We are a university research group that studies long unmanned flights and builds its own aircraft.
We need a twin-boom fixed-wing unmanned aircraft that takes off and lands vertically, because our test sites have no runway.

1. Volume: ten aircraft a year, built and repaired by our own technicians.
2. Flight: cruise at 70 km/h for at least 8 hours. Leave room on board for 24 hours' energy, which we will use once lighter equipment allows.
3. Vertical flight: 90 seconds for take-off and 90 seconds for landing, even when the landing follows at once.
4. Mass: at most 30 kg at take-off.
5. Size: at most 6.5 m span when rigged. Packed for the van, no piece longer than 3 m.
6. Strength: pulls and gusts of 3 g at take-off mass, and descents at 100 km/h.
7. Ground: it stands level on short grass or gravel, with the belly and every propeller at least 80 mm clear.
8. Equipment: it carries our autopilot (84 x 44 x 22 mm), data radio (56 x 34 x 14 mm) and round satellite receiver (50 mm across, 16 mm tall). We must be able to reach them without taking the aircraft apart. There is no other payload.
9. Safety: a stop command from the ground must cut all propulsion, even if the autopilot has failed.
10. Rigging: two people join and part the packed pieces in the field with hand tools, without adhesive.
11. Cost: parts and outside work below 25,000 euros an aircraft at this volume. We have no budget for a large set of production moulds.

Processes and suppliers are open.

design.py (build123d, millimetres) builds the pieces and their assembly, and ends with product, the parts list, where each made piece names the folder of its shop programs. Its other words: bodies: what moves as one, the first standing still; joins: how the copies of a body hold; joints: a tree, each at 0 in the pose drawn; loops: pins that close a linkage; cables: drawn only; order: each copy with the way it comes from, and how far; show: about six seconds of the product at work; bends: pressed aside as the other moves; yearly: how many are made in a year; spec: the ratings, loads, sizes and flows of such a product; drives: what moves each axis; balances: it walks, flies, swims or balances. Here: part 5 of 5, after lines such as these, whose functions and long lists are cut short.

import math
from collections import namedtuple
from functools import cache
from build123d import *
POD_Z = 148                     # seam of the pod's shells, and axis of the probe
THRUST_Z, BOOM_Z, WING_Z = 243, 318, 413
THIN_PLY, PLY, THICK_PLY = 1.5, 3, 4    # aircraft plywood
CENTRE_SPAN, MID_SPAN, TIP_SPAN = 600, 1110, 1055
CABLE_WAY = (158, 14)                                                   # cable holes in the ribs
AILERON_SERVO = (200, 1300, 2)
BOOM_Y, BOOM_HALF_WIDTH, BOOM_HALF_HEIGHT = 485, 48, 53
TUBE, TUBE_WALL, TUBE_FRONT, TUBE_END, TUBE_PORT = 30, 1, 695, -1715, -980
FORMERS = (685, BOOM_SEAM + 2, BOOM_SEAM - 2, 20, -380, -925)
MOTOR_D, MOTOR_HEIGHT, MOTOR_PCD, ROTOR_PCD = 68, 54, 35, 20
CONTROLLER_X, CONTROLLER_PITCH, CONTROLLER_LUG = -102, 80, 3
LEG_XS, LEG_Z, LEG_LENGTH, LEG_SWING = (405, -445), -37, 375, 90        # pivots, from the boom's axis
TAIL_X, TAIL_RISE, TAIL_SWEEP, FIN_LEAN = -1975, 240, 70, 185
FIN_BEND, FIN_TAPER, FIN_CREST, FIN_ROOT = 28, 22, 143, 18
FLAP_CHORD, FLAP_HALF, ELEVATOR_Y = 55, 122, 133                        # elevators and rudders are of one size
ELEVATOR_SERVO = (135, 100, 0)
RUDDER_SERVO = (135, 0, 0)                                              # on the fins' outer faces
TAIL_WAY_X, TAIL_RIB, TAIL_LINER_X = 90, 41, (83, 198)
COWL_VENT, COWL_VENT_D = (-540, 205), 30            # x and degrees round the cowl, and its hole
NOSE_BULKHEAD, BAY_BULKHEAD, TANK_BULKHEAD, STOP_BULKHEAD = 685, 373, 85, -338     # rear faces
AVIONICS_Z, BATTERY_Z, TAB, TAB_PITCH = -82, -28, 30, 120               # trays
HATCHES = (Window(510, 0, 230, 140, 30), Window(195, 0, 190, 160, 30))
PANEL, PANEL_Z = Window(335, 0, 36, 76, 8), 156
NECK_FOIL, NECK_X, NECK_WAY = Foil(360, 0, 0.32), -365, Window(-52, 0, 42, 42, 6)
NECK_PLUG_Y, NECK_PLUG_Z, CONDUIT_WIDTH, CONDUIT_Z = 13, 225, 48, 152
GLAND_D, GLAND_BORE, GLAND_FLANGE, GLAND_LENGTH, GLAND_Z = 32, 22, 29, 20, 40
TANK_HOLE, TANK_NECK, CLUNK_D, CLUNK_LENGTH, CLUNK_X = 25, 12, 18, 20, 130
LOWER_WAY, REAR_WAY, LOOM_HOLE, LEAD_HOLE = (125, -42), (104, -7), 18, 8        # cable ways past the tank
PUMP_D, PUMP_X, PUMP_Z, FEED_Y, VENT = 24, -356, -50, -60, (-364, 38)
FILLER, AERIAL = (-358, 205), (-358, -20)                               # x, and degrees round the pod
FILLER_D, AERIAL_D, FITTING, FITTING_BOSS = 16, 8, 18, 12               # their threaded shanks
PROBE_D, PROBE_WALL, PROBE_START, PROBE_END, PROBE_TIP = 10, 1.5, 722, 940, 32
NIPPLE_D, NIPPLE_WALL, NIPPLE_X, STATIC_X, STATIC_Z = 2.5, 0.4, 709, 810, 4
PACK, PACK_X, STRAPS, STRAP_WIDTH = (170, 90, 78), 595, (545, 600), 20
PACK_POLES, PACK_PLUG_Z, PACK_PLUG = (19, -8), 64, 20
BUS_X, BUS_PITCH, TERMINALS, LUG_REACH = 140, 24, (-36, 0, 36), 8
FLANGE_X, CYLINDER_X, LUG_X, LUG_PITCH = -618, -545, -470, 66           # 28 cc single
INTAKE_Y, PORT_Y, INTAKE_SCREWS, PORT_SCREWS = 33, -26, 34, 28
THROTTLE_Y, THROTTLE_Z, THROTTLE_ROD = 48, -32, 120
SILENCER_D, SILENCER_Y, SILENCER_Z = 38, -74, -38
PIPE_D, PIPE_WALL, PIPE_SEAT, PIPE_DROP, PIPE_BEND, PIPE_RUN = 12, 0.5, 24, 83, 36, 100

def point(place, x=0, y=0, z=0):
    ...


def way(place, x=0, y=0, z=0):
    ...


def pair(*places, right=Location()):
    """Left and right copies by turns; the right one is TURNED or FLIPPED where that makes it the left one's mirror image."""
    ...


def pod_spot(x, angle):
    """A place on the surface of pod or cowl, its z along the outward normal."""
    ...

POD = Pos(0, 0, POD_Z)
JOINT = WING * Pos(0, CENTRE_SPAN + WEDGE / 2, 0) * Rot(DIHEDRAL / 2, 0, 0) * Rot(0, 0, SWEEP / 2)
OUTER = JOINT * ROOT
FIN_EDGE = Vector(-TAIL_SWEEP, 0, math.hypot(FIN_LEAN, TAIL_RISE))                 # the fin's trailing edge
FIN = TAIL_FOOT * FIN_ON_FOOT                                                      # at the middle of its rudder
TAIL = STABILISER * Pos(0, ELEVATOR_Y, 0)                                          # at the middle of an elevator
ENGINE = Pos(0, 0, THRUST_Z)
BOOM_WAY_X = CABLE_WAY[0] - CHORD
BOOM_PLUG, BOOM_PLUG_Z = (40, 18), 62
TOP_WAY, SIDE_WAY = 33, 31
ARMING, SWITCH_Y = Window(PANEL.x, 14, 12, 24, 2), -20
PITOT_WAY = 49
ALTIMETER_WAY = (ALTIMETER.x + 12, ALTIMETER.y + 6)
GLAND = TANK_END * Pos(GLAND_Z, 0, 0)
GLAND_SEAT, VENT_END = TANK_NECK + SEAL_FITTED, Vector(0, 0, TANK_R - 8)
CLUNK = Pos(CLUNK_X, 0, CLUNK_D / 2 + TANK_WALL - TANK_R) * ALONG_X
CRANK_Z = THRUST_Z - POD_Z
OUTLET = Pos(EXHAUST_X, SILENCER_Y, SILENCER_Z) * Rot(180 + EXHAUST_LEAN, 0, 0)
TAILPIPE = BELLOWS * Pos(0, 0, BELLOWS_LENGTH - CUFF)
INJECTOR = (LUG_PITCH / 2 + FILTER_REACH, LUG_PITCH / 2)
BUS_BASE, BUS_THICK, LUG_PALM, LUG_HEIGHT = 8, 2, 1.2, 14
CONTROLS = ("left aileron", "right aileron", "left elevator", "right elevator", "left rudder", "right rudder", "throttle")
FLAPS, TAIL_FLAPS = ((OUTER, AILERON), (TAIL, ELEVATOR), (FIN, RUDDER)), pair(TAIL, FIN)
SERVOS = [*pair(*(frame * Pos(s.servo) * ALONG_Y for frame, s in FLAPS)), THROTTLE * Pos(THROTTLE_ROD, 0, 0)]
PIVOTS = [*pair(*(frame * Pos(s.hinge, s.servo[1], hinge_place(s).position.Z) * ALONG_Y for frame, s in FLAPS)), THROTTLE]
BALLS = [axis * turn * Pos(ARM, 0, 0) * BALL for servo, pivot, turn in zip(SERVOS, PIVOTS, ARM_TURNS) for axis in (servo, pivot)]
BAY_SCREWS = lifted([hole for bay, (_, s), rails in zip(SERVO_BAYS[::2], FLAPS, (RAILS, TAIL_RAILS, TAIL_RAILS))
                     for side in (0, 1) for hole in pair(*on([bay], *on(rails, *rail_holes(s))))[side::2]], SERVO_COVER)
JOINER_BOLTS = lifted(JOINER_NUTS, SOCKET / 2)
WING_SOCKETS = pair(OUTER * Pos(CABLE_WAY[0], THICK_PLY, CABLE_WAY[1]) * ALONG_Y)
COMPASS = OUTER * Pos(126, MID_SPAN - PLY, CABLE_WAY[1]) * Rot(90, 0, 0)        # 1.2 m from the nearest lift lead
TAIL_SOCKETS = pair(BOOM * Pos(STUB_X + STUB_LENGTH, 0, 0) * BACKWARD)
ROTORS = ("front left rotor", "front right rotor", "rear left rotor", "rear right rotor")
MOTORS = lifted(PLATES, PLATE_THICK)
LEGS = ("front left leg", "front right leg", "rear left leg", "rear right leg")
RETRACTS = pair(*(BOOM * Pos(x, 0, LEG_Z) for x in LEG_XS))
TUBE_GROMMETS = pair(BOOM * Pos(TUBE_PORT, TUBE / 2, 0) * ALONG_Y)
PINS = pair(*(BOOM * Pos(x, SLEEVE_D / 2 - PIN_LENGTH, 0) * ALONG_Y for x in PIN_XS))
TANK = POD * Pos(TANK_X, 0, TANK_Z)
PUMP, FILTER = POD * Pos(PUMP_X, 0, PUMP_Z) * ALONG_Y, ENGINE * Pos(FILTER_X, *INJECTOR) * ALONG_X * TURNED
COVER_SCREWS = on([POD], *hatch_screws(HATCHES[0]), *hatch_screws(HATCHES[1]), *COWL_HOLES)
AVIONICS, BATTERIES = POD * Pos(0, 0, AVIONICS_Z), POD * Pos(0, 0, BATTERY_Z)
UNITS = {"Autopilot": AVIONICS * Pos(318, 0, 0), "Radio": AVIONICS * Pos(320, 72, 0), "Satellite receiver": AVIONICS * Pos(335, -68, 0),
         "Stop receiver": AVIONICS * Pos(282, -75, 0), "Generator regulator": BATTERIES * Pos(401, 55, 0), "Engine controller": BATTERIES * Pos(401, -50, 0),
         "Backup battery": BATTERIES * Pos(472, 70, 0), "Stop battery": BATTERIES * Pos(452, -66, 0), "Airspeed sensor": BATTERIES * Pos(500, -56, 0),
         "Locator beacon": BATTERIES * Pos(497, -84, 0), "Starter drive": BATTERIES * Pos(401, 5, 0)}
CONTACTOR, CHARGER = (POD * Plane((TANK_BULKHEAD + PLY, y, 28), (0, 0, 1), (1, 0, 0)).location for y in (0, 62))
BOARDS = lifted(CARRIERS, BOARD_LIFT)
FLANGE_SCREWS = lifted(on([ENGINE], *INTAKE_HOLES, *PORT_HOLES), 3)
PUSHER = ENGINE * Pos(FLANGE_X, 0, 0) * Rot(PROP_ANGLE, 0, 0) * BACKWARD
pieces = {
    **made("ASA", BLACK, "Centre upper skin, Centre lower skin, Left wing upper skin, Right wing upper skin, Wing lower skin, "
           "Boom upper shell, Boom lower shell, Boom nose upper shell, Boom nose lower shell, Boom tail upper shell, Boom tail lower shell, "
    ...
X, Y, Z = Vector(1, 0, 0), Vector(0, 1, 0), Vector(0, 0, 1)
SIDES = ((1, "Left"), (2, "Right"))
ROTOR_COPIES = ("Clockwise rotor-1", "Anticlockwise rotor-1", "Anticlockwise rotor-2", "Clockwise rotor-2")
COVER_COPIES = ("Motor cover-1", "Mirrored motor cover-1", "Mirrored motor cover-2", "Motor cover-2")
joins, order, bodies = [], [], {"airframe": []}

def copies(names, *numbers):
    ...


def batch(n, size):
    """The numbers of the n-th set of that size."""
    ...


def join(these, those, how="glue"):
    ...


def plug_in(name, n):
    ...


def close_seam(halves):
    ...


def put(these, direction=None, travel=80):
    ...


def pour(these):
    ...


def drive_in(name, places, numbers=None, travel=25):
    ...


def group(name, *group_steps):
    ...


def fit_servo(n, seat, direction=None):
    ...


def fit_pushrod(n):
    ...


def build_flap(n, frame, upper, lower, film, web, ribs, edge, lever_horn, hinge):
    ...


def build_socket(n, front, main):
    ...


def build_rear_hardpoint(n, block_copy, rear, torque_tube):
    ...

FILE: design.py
def build_centre_wing():
    lower, upper = copies("Centre lower skin"), copies("Centre upper skin")
    front, main, rear = (copies(f"Centre {which} spar") for which in ("front", "main", "rear"))
    ribs, sockets = copies("Wing rib", *batch(1, 6)) + copies("Root rib", 1, 2), [build_socket(s, front, main) for s, _ in SIDES]
    forward, aft = (copies(f"{which} pod hardpoint") + copies(f"{which} boom hardpoint", 1, 2) for which in ("Front", "Rear"))
    liners, webs, torque_tube = copies("Centre lower liner, Centre upper liner"), copies("Centre web", 1, 2), copies("Torque tube")
    join(liners[:1], lower)
    join(liners[1:], upper)
    join(front + main + rear + webs + ribs[:6] + copies("Hardpoint rib", *batch(1, 6)), liners)
    ties = copies("Spar tie", 1, 2)
    join(ties, front + main + liners)
    join(ribs[6:] + copies("Centre bead, Centre edge fillet"), lower + upper)
    join(ribs[:6], torque_tube)
    close_seam(lower + upper)
    caps, fillers, doublers = (copies(name, 1, 2) for name in ("Centre spar cap", "Centre spar filler", "Spar doubler"))
    join(caps + fillers + ribs, main)
    join(fillers + doublers, caps)
    join(forward + ribs, front)
    join(aft + ribs, rear)
    arms = [build_rear_hardpoint(n, block_copy, rear, torque_tube) for n, block_copy in enumerate(aft, 1)]
    ends = []
    for s, joint in enumerate(pair(JOINT), 1):
        join(copies("Root rib, Alignment dowel", s), copies("Dihedral rib", s))
        join(copies("Spar doubler", s), copies("Centre spar filler", s) + copies("Hardpoint rib", *batch(s + 1, 2)))
        ends += [put(copies(name, s), way(joint, y=3 - 2 * s), 40) for name in ("Dihedral rib", "Alignment dowel")]
    ladder = group("torque frame", put(torque_tube), *(put(these, Y, 560) for these in (arms[0], ribs[3:6], arms[1])),
                   *(put(these, -Y, 560) for these in (ribs[:3], arms[2])))
    layers = (liners[:1], front + main + rear + webs, ties, caps[:1], ladder, ribs[6:], fillers, caps[1:], doublers, *sockets, forward)
    top = group("centre wing top", put(upper), put(liners[1:], -Z))
    # The loom is laid in while the wing is open; its crimped contacts are then clipped into the plugs
    return group("centre wing", put(lower), *(put(these, Z) for these in layers), pour(copies("Centre bead, Centre edge fillet")), put(top, Z), *ends)

def build_outer_wing(s, hand):
    frame = pair(OUTER)[s - 1]
    up, out = way(frame, z=1), way(frame, y=3 - 2 * s)
    inner = copies("Wing lower skin", s) + copies(f"{hand} wing upper skin")
    tip = copies(f"{hand} tip lower skin, {hand} tip upper skin")
    front, main, rear = (copies(f"{which} spar", s) for which in ("Front", "Main", "Rear"))
    ribs, root = copies("Wing rib", *range(6 + s, 15, 2)) + copies("Seam rib", s), copies("Root rib", 2 + s)
    tip_ribs, servo_rib = copies("Inner tip rib, Outer tip rib, Tip end rib", s), copies("Wing servo rib", s)
    socket, hinge, rails = build_socket(2 + s, front, main), copies("Aileron hinge", s), copies("Wing cover rail", *batch(s, 2))
    liners, beads = copies("Wing lower liner", s) + copies(f"{hand} upper liner"), copies("Wing bead, Wing edge fillet", s) + copies(f"{hand} tip bead")
    webs, brace = copies("Wing web, Rear tip web, Inner tip web, Outer tip web, Front tip web", s), copies("Wing hinge spar", s)
    join(liners[:1], inner[:1])
    join(liners[1:], inner[1:])
    join(front + main + rear + webs[:1] + ribs[:-1], liners)
    join(ribs[-1:] + root + beads[:2], inner)
    join(main + rear + webs[1:] + ribs[-1:] + tip_ribs + servo_rib + beads[2:], tip)
    close_seam(inner)
    close_seam(tip)
    caps, filler, doubler = copies("Spar cap", s, s + 2), copies("Spar filler", s), copies("Spar doubler", s + 2)
    join(filler + doubler, caps)
    join(doubler, filler)
    join(caps + filler + ribs + root + tip_ribs[:2] + servo_rib, main)
    join(ribs + root, front)
    join(ribs + root + brace, rear)
    join(rails + hinge + brace, tip[:1])
    join(copies("Wing socket", s), root)
    plug_in("Wing", s)
    aileron = build_flap(s, frame, copies(f"{hand} aileron upper skin"), copies(f"{hand} aileron lower skin"), copies(f"{hand} gap film"),
                         copies("Aileron spar", s), copies("Aileron rib", s, s + 2) + copies("Aileron end rib", s),
                         copies("Aileron edge fillet", s), copies("Aileron horn", s), hinge)
    layers = [liners[:1], tip[:1], rails, front + main + rear + webs, brace, caps[:1], ribs + root + tip_ribs, fit_servo(s, servo_rib), filler, caps[1:], doubler, socket]
    if hand == "Left":
        join(copies("Compass"), ribs[-1:])
        layers.append(copies("Compass"))
    top = group(f"{hand.lower()} wing top", put(inner[1:]), put(liners[1:], -up))
    return group(f"{hand.lower()} wing", put(inner[:1]), *(put(these, up, 100) for these in layers), put(copies("Wing socket", s), out, 20),
                 pour(beads), put(top, up), put(tip[1:], up), put(copies("Wing servo cover", s), -up, 30), *drive_in("Rail screw", BAY_SCREWS, batch(s, 4)),
                 aileron, *fit_pushrod(s), put(copies("Wing plug", s), -out, 20))


def fit_tail_flap(n, cover, horn_skin, surface):
    """The n-th of elevators and rudders: its servo goes in on the cover, then it is hinged and linked."""
    frame, hinge = TAIL_FLAPS[n - 1], copies("Tail flap hinge", n)
    join(hinge, surface)
    flap = build_flap(2 + n, frame, copies("Tail flap plain skin", n), horn_skin, copies("Tail gap film", n), copies("Tail flap spar", n),
                      copies("Tail flap rib", n, n + 4, n + 8), copies("Tail edge fillet", n), copies("Tail flap horn", n), hinge)
    return [put(fit_servo(2 + n, cover, way(frame, z=1)), way(frame, z=-1), 30), *drive_in("Rail screw", BAY_SCREWS, batch(2 + n, 4)), flap, *fit_pushrod(2 + n)]


def build_tail():
    skins, tail_spar, webs = copies("Tail lower skin, Tail upper skin"), copies("Tail spar"), copies("Tail web", 1, 2)
    on_lower, on_upper = copies("Tail cover rail", *batch(1, 4)) + copies("Tail hinge spar", 1, 2) + copies("Tail liner", 1, 3), copies("Tail liner", 2, 4)
    join(webs + copies("Tail bead"), skins)
    join(on_lower, skins[:1])
    join(on_upper, skins[1:])
    close_seam(skins)
    frame, elevators, fins = [], [], []
    for (s, hand), out in zip(SIDES, (Y, -Y)):
        ribs, fin, cover = copies("Tail rib", s) + copies("Tail end rib", s, s + 2), copies(f"{hand} fin"), f"{hand} tail servo cover"
        join(ribs + fin, skins + tail_spar)
        join(ribs + copies("Tail hinge spar", s), copies("Tail web", s))
        join(copies("Tail stub", s), fin + copies("Stub plug, Tail socket", s))
        plug_in("Tail", s)
        frame.append(put(ribs, out, 280))
        elevators += fit_tail_flap(s, copies(cover, 1), copies(f"{hand} elevator lower skin"), skins[:1])
        fins.append(put(group(f"{hand.lower()} fin", put(fin), *fit_tail_flap(2 + s, copies(cover, 2), copies("Rudder outer skin", s), fin)), out, 40))
    underside, top = group("tail underside", put(skins[:1]), put(on_lower, Z)), group("tail top", put(skins[1:]), put(on_upper, -Z))
    return group("tail", put(tail_spar), *frame, put(webs, Z), put(underside, -Z), pour(copies("Tail bead")), put(top, Z), *elevators, *fins)


def fit_stub(s, hand):
    """A stub is bolted into its sleeve before plug and tail are bonded fast to it, so that the booms are the tail's jig."""
    stub = group(f"{hand.lower()} tail stub", put(copies("Tail stub", s)), *(put(copies(name, s), X, 60) for name in ("Stub plug", "Tail socket", "Tail plug")))
    return put(stub, -X, 80)


def build_lift_drive(n):
    up = way(MOTORS[n - 1], z=1)
    bodies[ROTORS[n - 1]] = [*copies("Lift motor bell", n), ROTOR_COPIES[n - 1], *copies("Rotor screw", *batch(n, 4))]
    drive = group(ROTORS[n - 1] + " drive", put(copies("Motor plate", n)), put(copies("Lift motor stator, Lift motor bell", n), up, 20),
                  put(copies("Motor screw", *batch(n, 4)), -up, 15), put(copies("Lift controller", n), up, 20), put(copies("Controller screw", *batch(n, 2)), up, 25))
    return put(drive, up), put(copies("Plate screw", *batch(n, 4)), up, 60)


def build_leg(n):
    bodies[LEGS[n - 1]] = copies("Retract trunnion, Leg strut, Strut screw, Leg foot, Leg door", n)
    join(copies("Leg foot", n), copies("Leg strut", n), "press")
    join(copies("Leg door", n), copies("Leg strut", n))
    join(copies("Retract cover", n), copies("Retract", n))      # double-sided acrylic tape, renewed in service
    leg = group(LEGS[n - 1], put(copies("Retract, Retract trunnion", n)), put(copies("Leg strut", n), -X, 40), put(copies("Strut screw", n), Y, 30),
                put(copies("Leg foot", n), -X, 30))
    return put(leg, -Z), put(copies("Retract screw", *batch(n, 4)), -Z, 40)


def fit_over_motor(n, copy, screws):
    up = way(MOTORS[n - 1], z=1)
    return put([copy], up, 60), put(copies(screws, *batch(n, 4)), up, 45)


def build_boom(s, hand):
    out, boom_tube, pins = (3 - 2 * s) * Y, copies("Boom tube", s), copies("Clocking pin", *range(s, len(PINS) + 1, 2))
    formers = copies("Boom former", *range(s, 2 * len(FORMERS) + 1, 2)) + copies("Seam former, Taper former", s)
    collars, sleeve = copies("Boom saddle", s, s + 2) + copies("Motor collar, Leg collar", *range(s, 9, 2)), copies("Tail sleeve", s)
    nose, main, tail = (copies(f"{name} lower shell, {name} upper shell", s) for name in ("Boom nose", "Boom", "Boom tail"))
    shells, strips = main + nose + tail, copies("Boom seam strip", *batch(s, 2))
    join(formers + collars + sleeve + tail, boom_tube)
    for pin, fitting in zip(pins, collars + sleeve):
        join([pin], [fitting])
    join(copies("Wire insert M5", s, s + 2), collars[:1], "press")      # the wire springs out against its hole
    join(copies("Wire insert M5", s + 4, s + 6), collars[1:2], "press")
    join(formers[:2], nose)
    join(formers[2:5] + copies("Seam former", s), main)
    join(formers[5:], tail)
    join(strips, shells)
    for halves in (nose, main, tail):
        close_seam(halves)
    join(main[1:] + copies("Boom socket", s), copies("Pylon", s))
    plug_in("Boom", s)
    return group(f"{hand.lower()} boom", put(boom_tube), put(formers + collars, X, 2000), put(sleeve, -X, 60), put(pins, out, 20),
                 put(copies("Wire insert M5", *range(s, 9, 2)), Z, 20),
                 *drive_in("Tube grommet", TUBE_GROMMETS, [s]), *build_lift_drive(s), *build_lift_drive(s + 2), *build_leg(s), *build_leg(s + 2),
                 put(strips[:1], Y), put(strips[1:], -Y), *(put([half], -Z) for half in shells[::2]), put(copies("Leg door, Retract cover", s, s + 2), -Z, 20),
                 *(put([half], Z, 100) for half in shells[1::2]),
                 *(step for n in (s, s + 2) for step in fit_over_motor(n, COVER_COPIES[n - 1], "Pillar screw")),
                 *(put(copies(name, s), Z, 60) for name in ("Pylon", "Boom socket", "Boom plug")))


def build_chassis():
    """Bulkheads and trays round the tank, with the fuel system and the avionics."""
    tank = group("tank", put(copies("Tank top")), put(copies("Tank neck"), way(GLAND, z=1), 30), put(copies("Tank bottom"), -Z, 130))
    join(copies("Tank neck"), copies("Tank top"), "weld")       # spun in
    join(copies("Tank top"), copies("Tank bottom"), "weld")     # flange to flange on a hot plate
    frames = []
    for n, (name, direction) in enumerate((("Front wing frame", X), ("Rear wing frame", -X)), 1):
        join(copies("Tank cradle", *batch(n, 3)), copies(name))
        join(copies("Wire insert M6", *batch(n, 2)), copies("Wing post", n), "press")
        frames.append(put(group(name.lower(), put(copies(name)), put(copies("Tank cradle", *batch(n, 3)), X, 20), put(copies("Wing post", n), -X, 20),
                                put(copies("Wire insert M6", *batch(n, 2)), Z, 20),
                                put(copies("Washer M4", *batch(n, 2)), X, 20), put(copies(name.split()[0] + " post screw", 1, 2), X, 35),
                                put(copies("Nut M4", *batch(n + 1, 2)), -X, 20)), direction, 220))
    on_avionics, on_batteries = (copies(", ".join(names)) for names in (list(UNITS)[:4], list(UNITS)[4:]))
    join(copies("Tank pad, Avionics tray, Lift contactor, Lift charger"), copies("Tank bulkhead"))
    join(copies("Tank pad", 2) + copies("Pump holder"), copies("Stop bulkhead"))
    join(copies("Pump tie"), copies("Fuel pump, Pump holder"), "tie")
    join(copies("Bay bulkhead, Bus base, Power board carrier, Board carrier"), copies("Avionics tray"))
    join(copies("Bay bulkhead, Nose bulkhead"), copies("Battery tray"))
    # Bought units and the small batteries sit on self-adhesive hook-and-loop pads, and peel off through the hatches
    join(on_avionics + copies("Laser altimeter"), copies("Avionics tray"))
    join(on_batteries, copies("Battery tray"))
    join(copies("Battery strap", 1, 2), copies("Battery tray, Lift battery"), "tie")
    tray = group("avionics", put(copies("Avionics tray")), put(copies("Bus base, Power board carrier, Board carrier") + on_avionics, Z, 30),
                 put(copies("Nut M4", *batch(2, 6)), Z, 30), put(copies("Power board, Stop board") + copies("Bus bar", 1, 2), Z, 30), put(copies("Board screw", *batch(1, 12)), Z, 30),
                 *(put(copies(name, *batch(1, 6)), Z, 30) for name in ("Cable lug", "Terminal screw")), put(copies("Laser altimeter"), -Z, 20))
    return group("chassis", put(tank), *frames, put(copies("Tank pad", 2), -X, 30), put(copies("Stop bulkhead"), -X, 30),
                 put(copies("Tank pad"), X, 30), put(copies("Tank bulkhead"), X, 30),
                 put(copies("Bulkhead grommet", 1, 2) + copies("Lift contactor, Lift charger"), X, 30), put(tray, X, 30),
                 *(put(copies(name), X, 30) for name in ("Bay bulkhead", "Battery tray", "Nose bulkhead")), put(on_batteries, Z),
                 put(copies("Pod seam strip"), Y), put(copies("Pod seam strip", 2), -Y))


def fit_gland():
    """From behind, through the rear frame of the closed pod, as in service."""
    outward = way(GLAND, z=1)
    join(copies("Fuel clunk"), copies("Tank bottom"), "rests")
    return [{"put": copies("Fuel clunk"), "path": [point(GLAND, z=-60) - CLUNK.position, 150 * outward]}, put(copies("Gland seal"), outward),
            {"put": copies("Tank gland"), "path": [7 * outward, point(GLAND, z=TANK_NECK) - VENT_END]}, put(copies("Gland nut"), outward)]


def build_pod():
    shells = copies("Pod lower shell, Pod upper shell")
    linings = copies("Battery hatch frame, Avionics hatch frame, Switch panel")
    join(copies("Nose cap, Nose bulkhead, Bay bulkhead, Tank bulkhead, Front wing frame, Rear wing frame, Stop bulkhead, Rear frame"), shells)
    join(linings + copies("Wing seat, Harness conduit"), shells[1:])
    join(copies("Pod seam strip", 1, 2), shells)
    join(copies("Harness conduit"), copies("Tank bulkhead"))
    close_seam(shells)
    # The inserts are knurled, and set with heat
    join(copies("Insert M3", *batch(1, 4)), linings[:1], "press")
    join(copies("Insert M3", *batch(2, 4)), linings[1:2], "press")
    join(copies("Insert M3", *range(9, 14)) + copies("Insert M4", *batch(1, 6)), copies("Rear frame"), "press")
    join(copies("Arming socket"), linings[2:])
    join(copies("Ignition switch"), linings[2:], "snap")
    plug_in("Arming", 1)
    join(copies("Nose cap, Pitot head"), copies("Probe tube, Pitot pipe"))
    join(copies("Static pipe"), copies("Nose cap"))
    for s, _ in SIDES:
        join(copies("Neck socket", s), copies("Wing seat"))
        plug_in("Neck", s)
    # The two air hoses are pushed on before the nose goes into the open pod
    nose = group("nose", put(copies("Nose cap")), put(copies("Static pipe"), -X, 20), *(put(copies(name), X, 220) for name in ("Pitot pipe", "Probe tube", "Pitot head")))
    rear = group("rear frame", put(copies("Rear frame")), put(copies("Insert M4", *batch(1, 6)), -X, 30), *drive_in("Insert M3", COVER_SCREWS, range(9, 14)))
    top = group("pod roof", put(shells[1:]), put(linings + copies("Harness conduit"), -Z, 200), *drive_in("Insert M3", COVER_SCREWS, batch(1, 8)),
                put(copies("Arming socket, Ignition switch"), Z, 40))
    pump = group("pump", put(copies("Pump holder")), put(copies("Fuel pump"), -X), {"put": copies("Pump tie"), "in_place": "tied"})
    return group("pod", put(shells[:1]), put(rear, Z, 160), put(nose, Z), put(build_chassis(), Z, 320), put(top, Z, 260), *fit_gland(), put(pump, -X),
                 put(copies("Wing seat"), Z, 100), *(put(copies(name, 1, 2), Z, 60) for name in ("Neck socket", "Neck plug")),
                 put(copies("Fuelling valve"), way(pod_spot(*FILLER), z=1), 40), put(copies("Aerial"), way(pod_spot(*AERIAL), z=1), 30),
                 *({"put": copies(name), "path": [way(pod_spot(*spot), z=-30), -60 * X]} for name, spot in (("Valve nut", FILLER), ("Aerial nut", AERIAL))))


def build_power_unit():
    four = batch(1, 4)
    bodies["throttle"] = copies("Throttle butterfly")
    bodies["pusher"] = copies("Crankshaft, Spinner backplate, Propeller, Propeller washer, Spinner, Spinner screw") + copies("Propeller screw", *four)
    join(copies("Air filter"), copies("Throttle body"), "press")
    join(copies("Silencer wrap"), copies("Silencer"), "tie")
    join(copies("Tailpipe"), copies("Tailpipe bracket"), "weld")        # TIG, all round on both outer faces
    join(copies("Exhaust bellows"), copies("Silencer, Tailpipe") + copies("Exhaust clamp", 1, 2), "clamp")
    silencer = group("silencer", put(copies("Silencer")), {"put": copies("Silencer wrap"), "in_place": "wound"})
    down, hanger = way(OUTLET, z=1), range(3, 7)
    tailpipe = group("tailpipe", put(copies("Tailpipe")), put(copies("Tailpipe bracket"), -down), put(copies("Exhaust clamp", 2), -down, 30),
                     put(copies("Exhaust bellows"), -down, 30), put(copies("Exhaust clamp"), -down, 30))
    join(copies("Filter tie"), copies("Fuel filter") + copies("Engine standoff", 4), "tie")
    return group("power unit", put(copies("Firewall")), put(copies("Firewall facing"), -X, 20), put(copies("Loom grommet", 1, 2) + copies("Hose grommet"), -X, 20),
                 put(fit_servo(len(CONTROLS), copies("Throttle bracket")), -X, 20), put(copies("Bracket screw", 1, 2), -X, 16),
                 put(copies("Nut M3", 1, 2), X, 20), put(copies("Washer M5", *batch(2, 4)), -X, 20),
                 put(copies("Engine standoff", *four), -X, 20), put(copies("Washer M5", *four), X, 20),
                 put(copies("Standoff screw", *four), X, 25), put(copies("Rubber mount", *four), -X, 20), put(copies("Engine, Crankshaft"), -X, 20),
                 put(copies("Engine screw", *four), -X, 20), put(copies("Throttle body, Throttle butterfly"), Y, 30), put(silencer, -Y, 30),
                 *drive_in("Port screw", FLANGE_SCREWS, travel=12), put(tailpipe, down, 30), put(copies("Bracket screw", *hanger), -X, 45),
                 put(copies("Washer M3", *four), X, 20), put(copies("Nut M3", *hanger), X, 20),
                 *fit_pushrod(len(CONTROLS)), put(copies("Air filter"), Y, 30),
                 put(copies("Fuel filter"), Y, 30), {"put": copies("Filter tie"), "in_place": "tied"})


def build_aircraft():
    final = [put(build_pod()), put(build_power_unit(), -X, 40), put(copies("Washer M4", *range(5, 11)), -X, 6), put(copies("Firewall screw", *batch(1, 6)), -X, 14)]
    join(copies("Cowl"), copies("Cowl vent, Cylinder hood, Cylinder tray"))         # with epoxy for 200 C
    join(copies("Cylinder hood"), copies("Cylinder tray"), "weld")          # spot welds along both laps
    join(copies("Battery plug", 1, 2), copies("Lift battery"), "press")     # a sprung pin and a latch, undone by hand
    duct = group("duct", put(copies("Cylinder tray")), put(copies("Cylinder hood"), Z, 60))
    cowl = group("cowl", put(copies("Cowl")), put(duct, X, 250), put(copies("Cowl vent"), way(pod_spot(*COWL_VENT), z=1), 20))
    final += [put(cowl, -X, 300), *drive_in("Cover screw", COVER_SCREWS, range(9, 14)),
              put(build_centre_wing(), Z), put(copies("Wing bolt", *batch(1, 4)), Z)]
    final += [put(build_boom(s, hand), -Z) for s, hand in SIDES] + [put(copies("Boom bolt", *batch(1, 8)), Z)]
    for (s, hand), joint in zip(SIDES, pair(JOINT)):
        out = way(joint, y=3 - 2 * s)
        join(copies("Joiner nut", s, s + 2), copies("Joiner", s))
        for n in (s, s + 2):
            join(copies("Wire insert M5", n + 8), copies("Joiner nut", n), "press")
        bar = group(f"{hand.lower()} joiner", put(copies("Joiner", s)), put(copies("Joiner nut", s), -out, 100), put(copies("Joiner nut", s + 2), out, 100),
                    put(copies("Wire insert M5", s + 8, s + 10), way(joint, z=1), 30))
        final += [put(bar, out, 180), put(build_outer_wing(s, hand), out, 200)]
    final += [*drive_in("Joiner bolt", JOINER_BOLTS, travel=45), *(fit_stub(*side) for side in SIDES),
              put(copies("Tail bolt", 1, 2), Z, 50), put(copies("Nut M4", 1, 2), -Z, 20), put(build_tail(), -X, 60),
              *(step for n, rotor in enumerate(ROTOR_COPIES, 1) for step in fit_over_motor(n, rotor, "Rotor screw")),
              *(put(copies(name), -X, 60) for name in ("Spinner backplate", "Propeller", "Propeller washer")), put(copies("Propeller screw", *batch(1, 4)), -X, 60),
              put(copies("Spinner"), -X, 60), put(copies("Spinner screw"), -X, 90),
              {"put": copies("Lift battery"), "path": [[HATCHES[0].x - PACK_X, 0, 0], [0, 0, 250]]}, {"put": copies("Battery strap", 1, 2), "in_place": "tied"},
              {"put": copies("Battery plug", 1, 2), "path": [[-20, 0, 0], [0, 0, 200]]},
              put(copies("Battery hatch, Avionics hatch"), Z, 40), *drive_in("Cover screw", COVER_SCREWS, batch(1, 8)),
              pour(copies("Petrol")), put(copies("Arming plug"), Z, 30)]
    order.extend(final)


build_aircraft()


# ---- Axes ----

def hinge_joint(name, place, on_body="airframe", **more):
    return {"name": name, "type": "hinge", "on": on_body, "moves": name, "at": place.position, "axis": way(place, z=1), **more}


THROWS = (20, 20, 25, 25, 25, 25, 40)
HINGE_STRIPS = [{"flexes": strip} for strip in copies("Aileron hinge", 1, 2) + copies("Tail flap hinge", *batch(1, 4))] + [{}]
joints = [hinge_joint("pusher", PUSHER), *(hinge_joint(name, motor) for name, motor in zip(ROTORS, MOTORS))]
drives = [{"joint": "pusher", "by": copies("Engine, Crankshaft"), "rated": 1.8, "peak": 2.6, "speed": 7500 * 6},
          *({"joint": name, "by": copies("Lift motor stator, Lift motor bell", n), "rated": 2.5, "peak": 4.8, "speed": 7000 * 6} for n, name in enumerate(ROTORS, 1))]
joints += [hinge_joint(name, retract * Rot(90, 0, 0), range=[0, LEG_SWING]) for name, retract in zip(LEGS, RETRACTS)]
drives += [{"joint": name, "by": copies("Retract, Retract trunnion", n), "rated": 1, "peak": 2, "speed": 45} for n, name in enumerate(LEGS, 1)]
loops = []
for k, name in enumerate(CONTROLS):
    joints += [hinge_joint(name + " servo", SERVOS[k], range=[-THROWS[k], THROWS[k]]), hinge_joint(name + " pushrod", BALLS[2 * k], name + " servo"),
               hinge_joint(name, PIVOTS[k], range=[-THROWS[k], THROWS[k]], **HINGE_STRIPS[k])]
    loops.append({"between": [name + " pushrod", name], "at": BALLS[2 * k + 1].position, "axis": way(PIVOTS[k], z=1)})
    drives.append({"joint": name + " servo", "by": copies("Servo, Servo output", k + 1), "rated": 1, "peak": 2, "speed": 400})


def rotors_at(turns):
    return {name: 360 * turns * sense for name, sense in zip(ROTORS, (-1, 1, 1, -1))}


def stick(roll, pitch, yaw, throttle):
    return {name + " servo": angle for name, angle in zip(CONTROLS, (roll, roll, pitch, -pitch, yaw, yaw, throttle))}


# ---- Harness and hoses ----

RED, DARK, GREY, ORANGE, HOSE = "red rubber", "black rubber", "grey rubber", "orange rubber", "yellow rubber"
POWER_PLUGS = {"bus": (31, 0), "autopilot": (15, -36), "left aileron": (-23, 36), "right aileron": (-23, -36),
               "left boom": (-8, 36), "right boom": (-8, -36), "throttle": (7, 36), "ignition": (22, 36)}
STOP_PLUGS = {"battery": (22, -21), "receiver": (6, -21), "heartbeat": (-10, -21), "ignition": (-10, 21), "engine": (10, 21), "lift": (-22, 21)}
cables = []


def lead(d, finish, *route):
    """A cable along straight runs, with a bend of over three diameters' radius at each corner; plain triples are points of the pod."""
    route = [p if isinstance(p, Vector) else point(POD, *p) for p in route]
    runs = [(b - a).normalized() for a, b in zip(route, route[1:])]
    through = [(route[0], runs[0])]
    for corner, before, after in zip(route[1:], runs, runs[1:]):
        back = max(3.1 * d * math.tan(math.radians(before.get_angle(after)) / 2), d)
        through += [(corner - before * back, before), (corner + after * back, after)]
    cables.append({"d": d, "finish": finish, "through": [["airframe", p, direction] for p, direction in [*through, (route[-1], runs[-1])]]})


def above(socket, z):
    return Vector(socket.X, socket.Y, POD_Z + z)


def patch(d, finish, a, b, z):
    """A lead between two sockets that face up."""
    lead(d, finish, a, above(a, z), above(b, z), b)


def twin(d, a, b, z):
    for finish, k in ((RED, 1), (DARK, -1)):
        patch(d, finish, a + 5 * k * Y, b + 3 * k * Y, z + k * d)


def port(name, x, z):
    return point(UNITS[name], x, 0, z)


def autopilot(n):
    return port("Autopilot", 8.4 * n, 24)


def power_plug(name):
    return point(BOARDS[0], *POWER_PLUGS[name], 1.6)


def stop_plug(name):
    return point(BOARDS[1], *STOP_PLUGS[name], 1.6)


def wire_lift_and_controls():
    plus_x, minus_x, bar_z = BUS_X + BUS_PITCH / 2, BUS_X - BUS_PITCH / 2, AVIONICS_Z + BUS_BASE + BUS_THICK + LUG_HEIGHT
    pack_x, pack_z, (plus_y, minus_y) = PACK_X - PACK[0] / 2 - PACK_PLUG, BATTERY_Z + PACK_PLUG_Z, PACK_POLES
    socket_z, wing_z, feeder_y = PANEL_Z - 16, WING_Z - POD_Z + CABLE_WAY[1], TERMINALS[-1] - LUG_REACH
    inlet, outlet = (point(POD.inverse() * CONTACTOR, x, -LUG_REACH, 20) for x in (16, -16))
    lead(7, RED, (pack_x, plus_y, pack_z), (PANEL.x, plus_y, pack_z), (PANEL.x, plus_y, socket_z))
    lead(7, RED, (PANEL.x, LUG_REACH, socket_z), (PANEL.x, LUG_REACH, inlet.Z), tuple(inlet))
    lead(7, RED, tuple(outlet), (plus_x, LUG_REACH, outlet.Z), (plus_x, LUG_REACH, bar_z))
    lead(7, DARK, (pack_x, minus_y, pack_z), (pack_x - 15, minus_y, pack_z), (pack_x - 55, plus_y - 8, pack_z), (minus_x + 90, plus_y - 8, pack_z),
         (minus_x + 45, -LUG_REACH, pack_z), (minus_x, -LUG_REACH, pack_z), (minus_x, -LUG_REACH, bar_z))
    for (s, hand), k in zip(SIDES, (1, -1)):
        def aloft(d, finish, start, y, tier):
            """Through the conduit, up into the wing seat, and through the front post to the neck socket."""
            y, rise, socket, low, high = k * y, NECK_WAY.x - 4 + tier, BOOM_WAY_X - 8 + 2 * tier, CONDUIT_Z + 7 + tier, NECK_PLUG_Z - 32 + tier
            lead(d, finish, start, above(start, 60), (BUS_X + 3 * tier, y, 115 + tier), (BUS_X + 3 * tier, y, low), (rise, y, low), (rise, y, high),
                 (socket, y, high), (socket, y, NECK_PLUG_Z - 9))

        def in_wing(d, finish, dx, *end):
            x = BOOM_WAY_X + dx
            lead(d, finish, (x, k * NECK_PLUG_Y, NECK_PLUG_Z + 16), (x, k * NECK_PLUG_Y, wing_z), (x, k * BOOM_Y, wing_z), *(end or [in_boom(x, 0, BOOM_PLUG_Z + 16)]))

        def in_boom(x, y, z):
            return Vector(x, k * (BOOM_Y + y), BOOM_Z + z)

        def at_joint(x, *zs):
            return [point(WING_SOCKETS[s - 1], x, z=z) for z in zs]

        (wing, tail, fin), (servo_x, servo_y, servo_z) = pair(OUTER, TAIL, FIN)[s - 1::2], AILERON_SERVO
        aloft(5, RED, point(POD, plus_x, k * feeder_y, bar_z), 7.5, 0)
        aloft(5, DARK, point(POD, minus_x, k * feeder_y, bar_z), 13, 0)
        aloft(4, GREY, power_plug(f"{hand.lower()} boom"), 7, 8)
        aloft(4, ORANGE, power_plug(f"{hand.lower()} aileron"), 12, 8)
        for d, finish, dx in ((4, GREY, 9), (5, RED, 4), (5, DARK, -1.5)):
            in_wing(d, finish, dx)
        in_wing(4, ORANGE, -6.5, *at_joint(0, -60, -26))
        lead(4, ORANGE, *at_joint(0, 12, MID_SPAN + 40), *(point(wing, x, k * (servo_y - 32), servo_z) for x in (CABLE_WAY[0], servo_x - 27)))
        if hand == "Left":
            aloft(2, GREY, autopilot(-4), 16, 8)
            in_wing(2, GREY, -10, *at_joint(-3, -60, -26))
            lead(2, GREY, *at_joint(-3, 12, MID_SPAN - 100), point(COMPASS, z=30), point(COMPASS, z=6))
        for n, ahead in ((s, 1), (s + 2, -1)):
            motor, x = MOTORS[n - 1], BOOM_WAY_X + 12 * ahead
            for d, finish, y in ((4, RED, 5), (2.5, GREY, 0), (4, DARK, -5)):
                lead(d, finish, in_boom(x, y, BOOM_PLUG_Z - 9), in_boom(x, y, 30), point(motor, CONTROLLER_X - 35, k * ahead * (y - 2), 8))
            for d, y in ((3.5, -6), (3.5, -2), (3.5, 2), (2, 6)):       # three phases and the parking encoder
                lead(d, DARK, point(motor, CONTROLLER_X + 35, y, 7), point(motor, 0.3 - MOTOR_D / 2, y, 7))
            x, retract = BOOM_WAY_X + 3 * ahead, point(RETRACTS[n - 1], 30, -15 * k, 8)
            lead(4, ORANGE, in_boom(x, -6, BOOM_PLUG_Z - 9), in_boom(x, -6, 42), in_boom(x, -SIDE_WAY, 0),
                 *(in_boom(retract.X, -SIDE_WAY, z) for z in (0, retract.Z - BOOM_Z)), retract)
        lead(4, ORANGE, in_boom(BOOM_WAY_X, 6, BOOM_PLUG_Z - 9), in_boom(BOOM_WAY_X, 6, 42), in_boom(BOOM_WAY_X, SIDE_WAY, 0), in_boom(TUBE_PORT, SIDE_WAY, 0),
             in_boom(TUBE_PORT, 0, 0), point(TAIL_SOCKETS[s - 1], z=-26))
        foot, head = (point(fin, TAIL_WAY_X, k * (run - FIN_ROOT - FLAP_HALF - TAIL_WAY_X * TAIL_SWEEP / FIN_EDGE.Z)) for run in (0, FIN_EDGE.length))
        for dz, *route in ((2, *(point(fin, x, -32 * k, -2) for x in (TAIL_WAY_X, RUDDER_SERVO[0] - 27))),
                           (-2, head - 5 * Z, *(point(tail, x, k * (ELEVATOR_SERVO[1] - 32)) for x in (TAIL_WAY_X, ELEVATOR_SERVO[0] - 27)))):
            lead(4, ORANGE, point(TAIL_SOCKETS[s - 1], z=12) + Vector(0, 3 * k, dz), in_boom(TUBE_END - 42, 9, dz), foot + 1.5 * dz * Z, *route)


def wire_avionics():
    def to_wall(d, socket, place, x, y, z):
        """From a socket that faces up to one on the tank bulkhead."""
        end = point(place, x, y, z)
        lead(d, GREY, socket, above(socket, end.Z - POD_Z), end + 60 * X, end)

    twin(2.5, port("Backup battery", -20, 34), port("Generator regulator", 11, 24), 24)
    twin(2.5, port("Generator regulator", -11, 24), power_plug("bus"), 22)
    twin(3.5, port("Backup battery", 10, 34), port("Starter drive", 10.5, 18) - 8 * Y, 23)
    patch(6, DARK, port("Starter drive", 0, 18), port("Generator regulator", 0, 24) - 7 * Y, 16)
    patch(2, GREY, port("Engine controller", -11, 24) + 10 * Y, port("Starter drive", -10.5, 18), 6)
    patch(4, GREY, autopilot(-3), power_plug("autopilot"), -12)
    patch(2, GREY, autopilot(-2), stop_plug("heartbeat"), -22)
    patch(2, GREY, autopilot(-1), point(AVIONICS, *ALTIMETER_WAY, -PLY), -24)
    patch(2, GREY, autopilot(0), port("Radio", 9, 16), -20)
    patch(2, GREY, autopilot(1), port("Satellite receiver", 0, 16), -24)
    patch(2, GREY, autopilot(2), port("Airspeed sensor", 0, 14) - 3 * Y, 22)
    patch(2, GREY, autopilot(3), port("Engine controller", 11, 24), 14)
    patch(2, GREY, port("Stop receiver", 0, 10), stop_plug("receiver"), -32)
    twin(1.5, port("Stop battery", 0, 14), stop_plug("battery"), 28)
    twin(2, stop_plug("engine"), port("Engine controller", -11, 24), 18)
    to_wall(2, stop_plug("lift"), CONTACTOR, 0, 1, 20)
    to_wall(2, autopilot(4), CONTACTOR, 0, -3, 20)
    to_wall(3, port("Generator regulator", -11, 24) + 10 * Y, CHARGER, 14, 0, 16)
    lead(2, GREY, *(point(CONTACTOR, 0, -9, z) for z in (20, 29)), *(point(CHARGER, z=z) for z in (29, 16)))
    charge = point(BATTERIES, PACK_X - PACK[0] / 2, 34, 42)
    lead(3, GREY, charge, charge - 200 * X, *(point(CHARGER, -14, 0, z) for z in (76, 16)))
    pin = 1.25 * X
    for plug, x in ((power_plug("ignition"), 3.5), (stop_plug("ignition"), -3.5)):
        lead(2.5, RED, plug - pin, above(plug - pin, 60), (PANEL.x + x, SWITCH_Y, 60), (PANEL.x + x, SWITCH_Y, PANEL_Z - 17))
    patch(2.5, DARK, power_plug("ignition") + pin, stop_plug("ignition") + pin, -2)
    for z, dy in ((0, 3), (STATIC_Z, 0)):       # pitot and static hose
        lead(3, "clear", (NIPPLE_X, 0, z), (NIPPLE_X - 9, 0, z), (NOSE_BULKHEAD + 10, -PITOT_WAY, z), (500, dy - 56, z), port("Airspeed sensor", 0, 14) + dy * Y)


def wire_engine():
    def aft(socket, k, dy, dz):
        """From a socket in the nose, along the tank's side and through the stop bulkhead."""
        y, z = k * (LOWER_WAY[0] + dy), LOWER_WAY[1] + dz
        return socket, above(socket, 54 + dz), (175, y, 54 + dz), (120, y, z), (-280, y, z), (-322, k * (REAR_WAY[0] + dy), REAR_WAY[1] + dz)

    generator, servo_x, aerial, filler = LUG_X - 24, CYLINDER_X + THROTTLE_ROD - 14, POD * pod_spot(*AERIAL), POD * pod_spot(*FILLER)
    lead(6, DARK, *aft(port("Generator regulator", 0, 24), 1, 1, 4), (-408, 105, -3), (-408, 98, CRANK_Z), (generator, 80, CRANK_Z), (generator, 36, CRANK_Z))
    lead(4, ORANGE, *aft(power_plug("throttle"), 1, -2, -1), (-402, 102, -8), (-402, 78, 29), (servo_x, 78, 29), (servo_x, THROTTLE_Y + 7.5, 29))
    lead(2.5, DARK, *aft(port("Radio", -9, 16), 1, 2, -5), (AERIAL[0], 106, -12), point(aerial, z=-32), point(aerial, z=-FITTING))
    lead(5, GREY, *aft(port("Engine controller", 0, 24), -1, 1, 3), (-410, -105, -4), (-410, -122, 55), (-410, -98, 104), (-560, -55, CRANK_Z), (-560, -29, CRANK_Z))
    for finish, k in ((RED, 1), (DARK, -1)):
        lead(2, finish, *aft(port("Engine controller", 0, 24) - (8 - 2 * k) * Y, -1, -2 * k, -3), (2 * k - 371, 2 * k - 103, -10),
             (2 * k - 371, -22 * k, -12), (PUMP_X, -22 * k, PUMP_Z + PUMP_D / 2))
    lead(4, DARK, (generator, 0, CRANK_Z - 36), (generator, 0, -35), (CYLINDER_X + 8, 0, -35))
    (gland, _, z), (nozzle_y, nozzle_z) = point(POD.inverse() * TANK * GLAND, z=GLAND_LENGTH), (INJECTOR[0], CRANK_Z + INJECTOR[1])
    lead(5, HOSE, (gland, -3, z - 4), (-363, -3, z - 4), (PUMP_X, FEED_Y, z - 4), (PUMP_X, FEED_Y, PUMP_Z), (PUMP_X, -34, PUMP_Z))
    lead(5, HOSE, (PUMP_X, 34, PUMP_Z), (PUMP_X, nozzle_y + 5, PUMP_Z), (PUMP_X, nozzle_y, nozzle_z), point(FILTER, z=22))
    lead(5, HOSE, point(FILTER, z=-22), (CYLINDER_X + 5.9, nozzle_y, nozzle_z))
    lead(5, HOSE, (gland, -3, z + 4), (-366, -3, z + 4), (-366, -88, z + 4), point(filler, z=-46), point(filler, z=-24))
    lead(4, HOSE, (gland, 5, z), (VENT[0], 5, z), (*VENT, z), (*VENT, -131))
    hung, clunk = point(TANK, -20, 0, VENT_END.Z - 10), point(TANK * CLUNK, z=-CLUNK_LENGTH / 2 - 6)
    lead(5, HOSE, hung, hung - 50 * Z, clunk - 40 * X, clunk)


wire_lift_and_controls()
wire_avionics()
wire_engine()

flows = [{"of": "air", "in": point(POD, PROBE_END - 2), "out": point(POD, NIPPLE_X + 2), "bore": 1.5},
         {"of": "air", "in": point(POD, STATIC_X, PROBE_D / 2 - 1), "out": point(POD, NIPPLE_X + 2, 0, STATIC_Z), "bore": 1},
         {"of": "exhaust gas", "in": point(ENGINE, CYLINDER_X, PORT_Y - 4, SILENCER_Z), "bore": 9,
          "out": point(ENGINE * TAILPIPE, 3 - PIPE_BEND - PIPE_RUN, 0, PIPE_DROP + PIPE_BEND)}]

product = {
    "name": "Twin-boom long-endurance VTOL aircraft",
    "yearly": 10,
    "pieces": pieces,
    "bodies": bodies,
    "joins": joins,
    "joints": joints,
    "loops": loops,
    "drives": drives,
    "bends": [copies(f"{hand} gap film, {hand} tip upper skin") for _, hand in SIDES],

    # Lift rail, 44.4 V, 130 A in hover and up to 400 A for seconds: lift battery, fused arming plug, contactor, bus bars, a 5 mm pair through each neck plug
    #   to its boom plug, a 4 mm pair to each 80 A controller; three phases and an encoder lead go on to each motor, which the controller brakes and parks.
    #   The contactor reports volts, current and charge used to the autopilot, and through the charger's lead the pack's temperature.
    # Main rail, 14.8 V, 6 A: generator, regulator and backup battery, to the power board and to the 30 W charger,
    #   which puts a 90 s departure back into the lift battery in under six hours of cruise.
    # Starter, 14.8 V, 60 A for a second: backup battery, a 3.5 mm pair, the starter drive, and the generator's three phases from the regulator's terminals.
    #   The engine controller commands it, on the legs or in the air, so it is dead whenever the ignition is.
    #   Once the engine runs, the drive's supply switch is open, and keeps the generator's 40 V off the backup battery.
    # Two servo rails, left and right, 7.4 V and 5 A each, on the power board, with a resettable fuse for each lead: aileron leads through neck and wing plugs,
    #   throttle lead through the firewall, and through neck and boom plugs the lift signals and a serial servo bus,
    #   which branches to the boom's two retracts (0.4 A each, in the hover only) and through the tail plug to rudder and elevator.
    # Avionics rail, 5 V, 3 A, on the power board: the autopilot, and from it radio, satellite receiver, airspeed sensor, altimeter and the compass in the left wing.
    # Ignition rail, 14.8 V, 2 A: power board, ignition switch, the stop board's relay, engine controller; its loom reaches
    #   ignition, injector, crank sensor and head sensor, and its own pair the pump. It counts the petrol used by the injector's time.
    # Stop rail, 5 V, 0.16 A: stop board and stop receiver run from the ignition rail; the stop battery takes over only if that fails, and the autopilot
    #   reads its voltage. A stop command or a lost heartbeat drops the relay and opens the lift contactor, without the autopilot.
    # The boards' lamps are for service, and are read through the open avionics hatch.
    # Leads are drawn taut and hoses bare: each lead has 150 mm of slack at its plug, and each hose an ear clamp on its barb
    "cables": cables,
    "order": order,
    "show": [{"move": {**stick(20, 25, 25, 40), "pusher": 1080}, "seconds": 1, "steady": True},
             {"move": {**stick(-20, -25, -25, 20), "pusher": 2520}, "seconds": 1.5, "steady": True},
             {"move": {**stick(0, 0, 0, -30), **rotors_at(2), "pusher": 3240}, "seconds": 1, "steady": True},
             {"move": {**dict.fromkeys(LEGS, LEG_SWING), **rotors_at(8), "pusher": 3960}, "seconds": 2, "steady": True},
             {"move": rotors_at(10), "seconds": 1, "steady": True}],
    "balances": True,
    "spec": {"size": [None, 5500, None], "grams": 26000, "flows": flows},
}
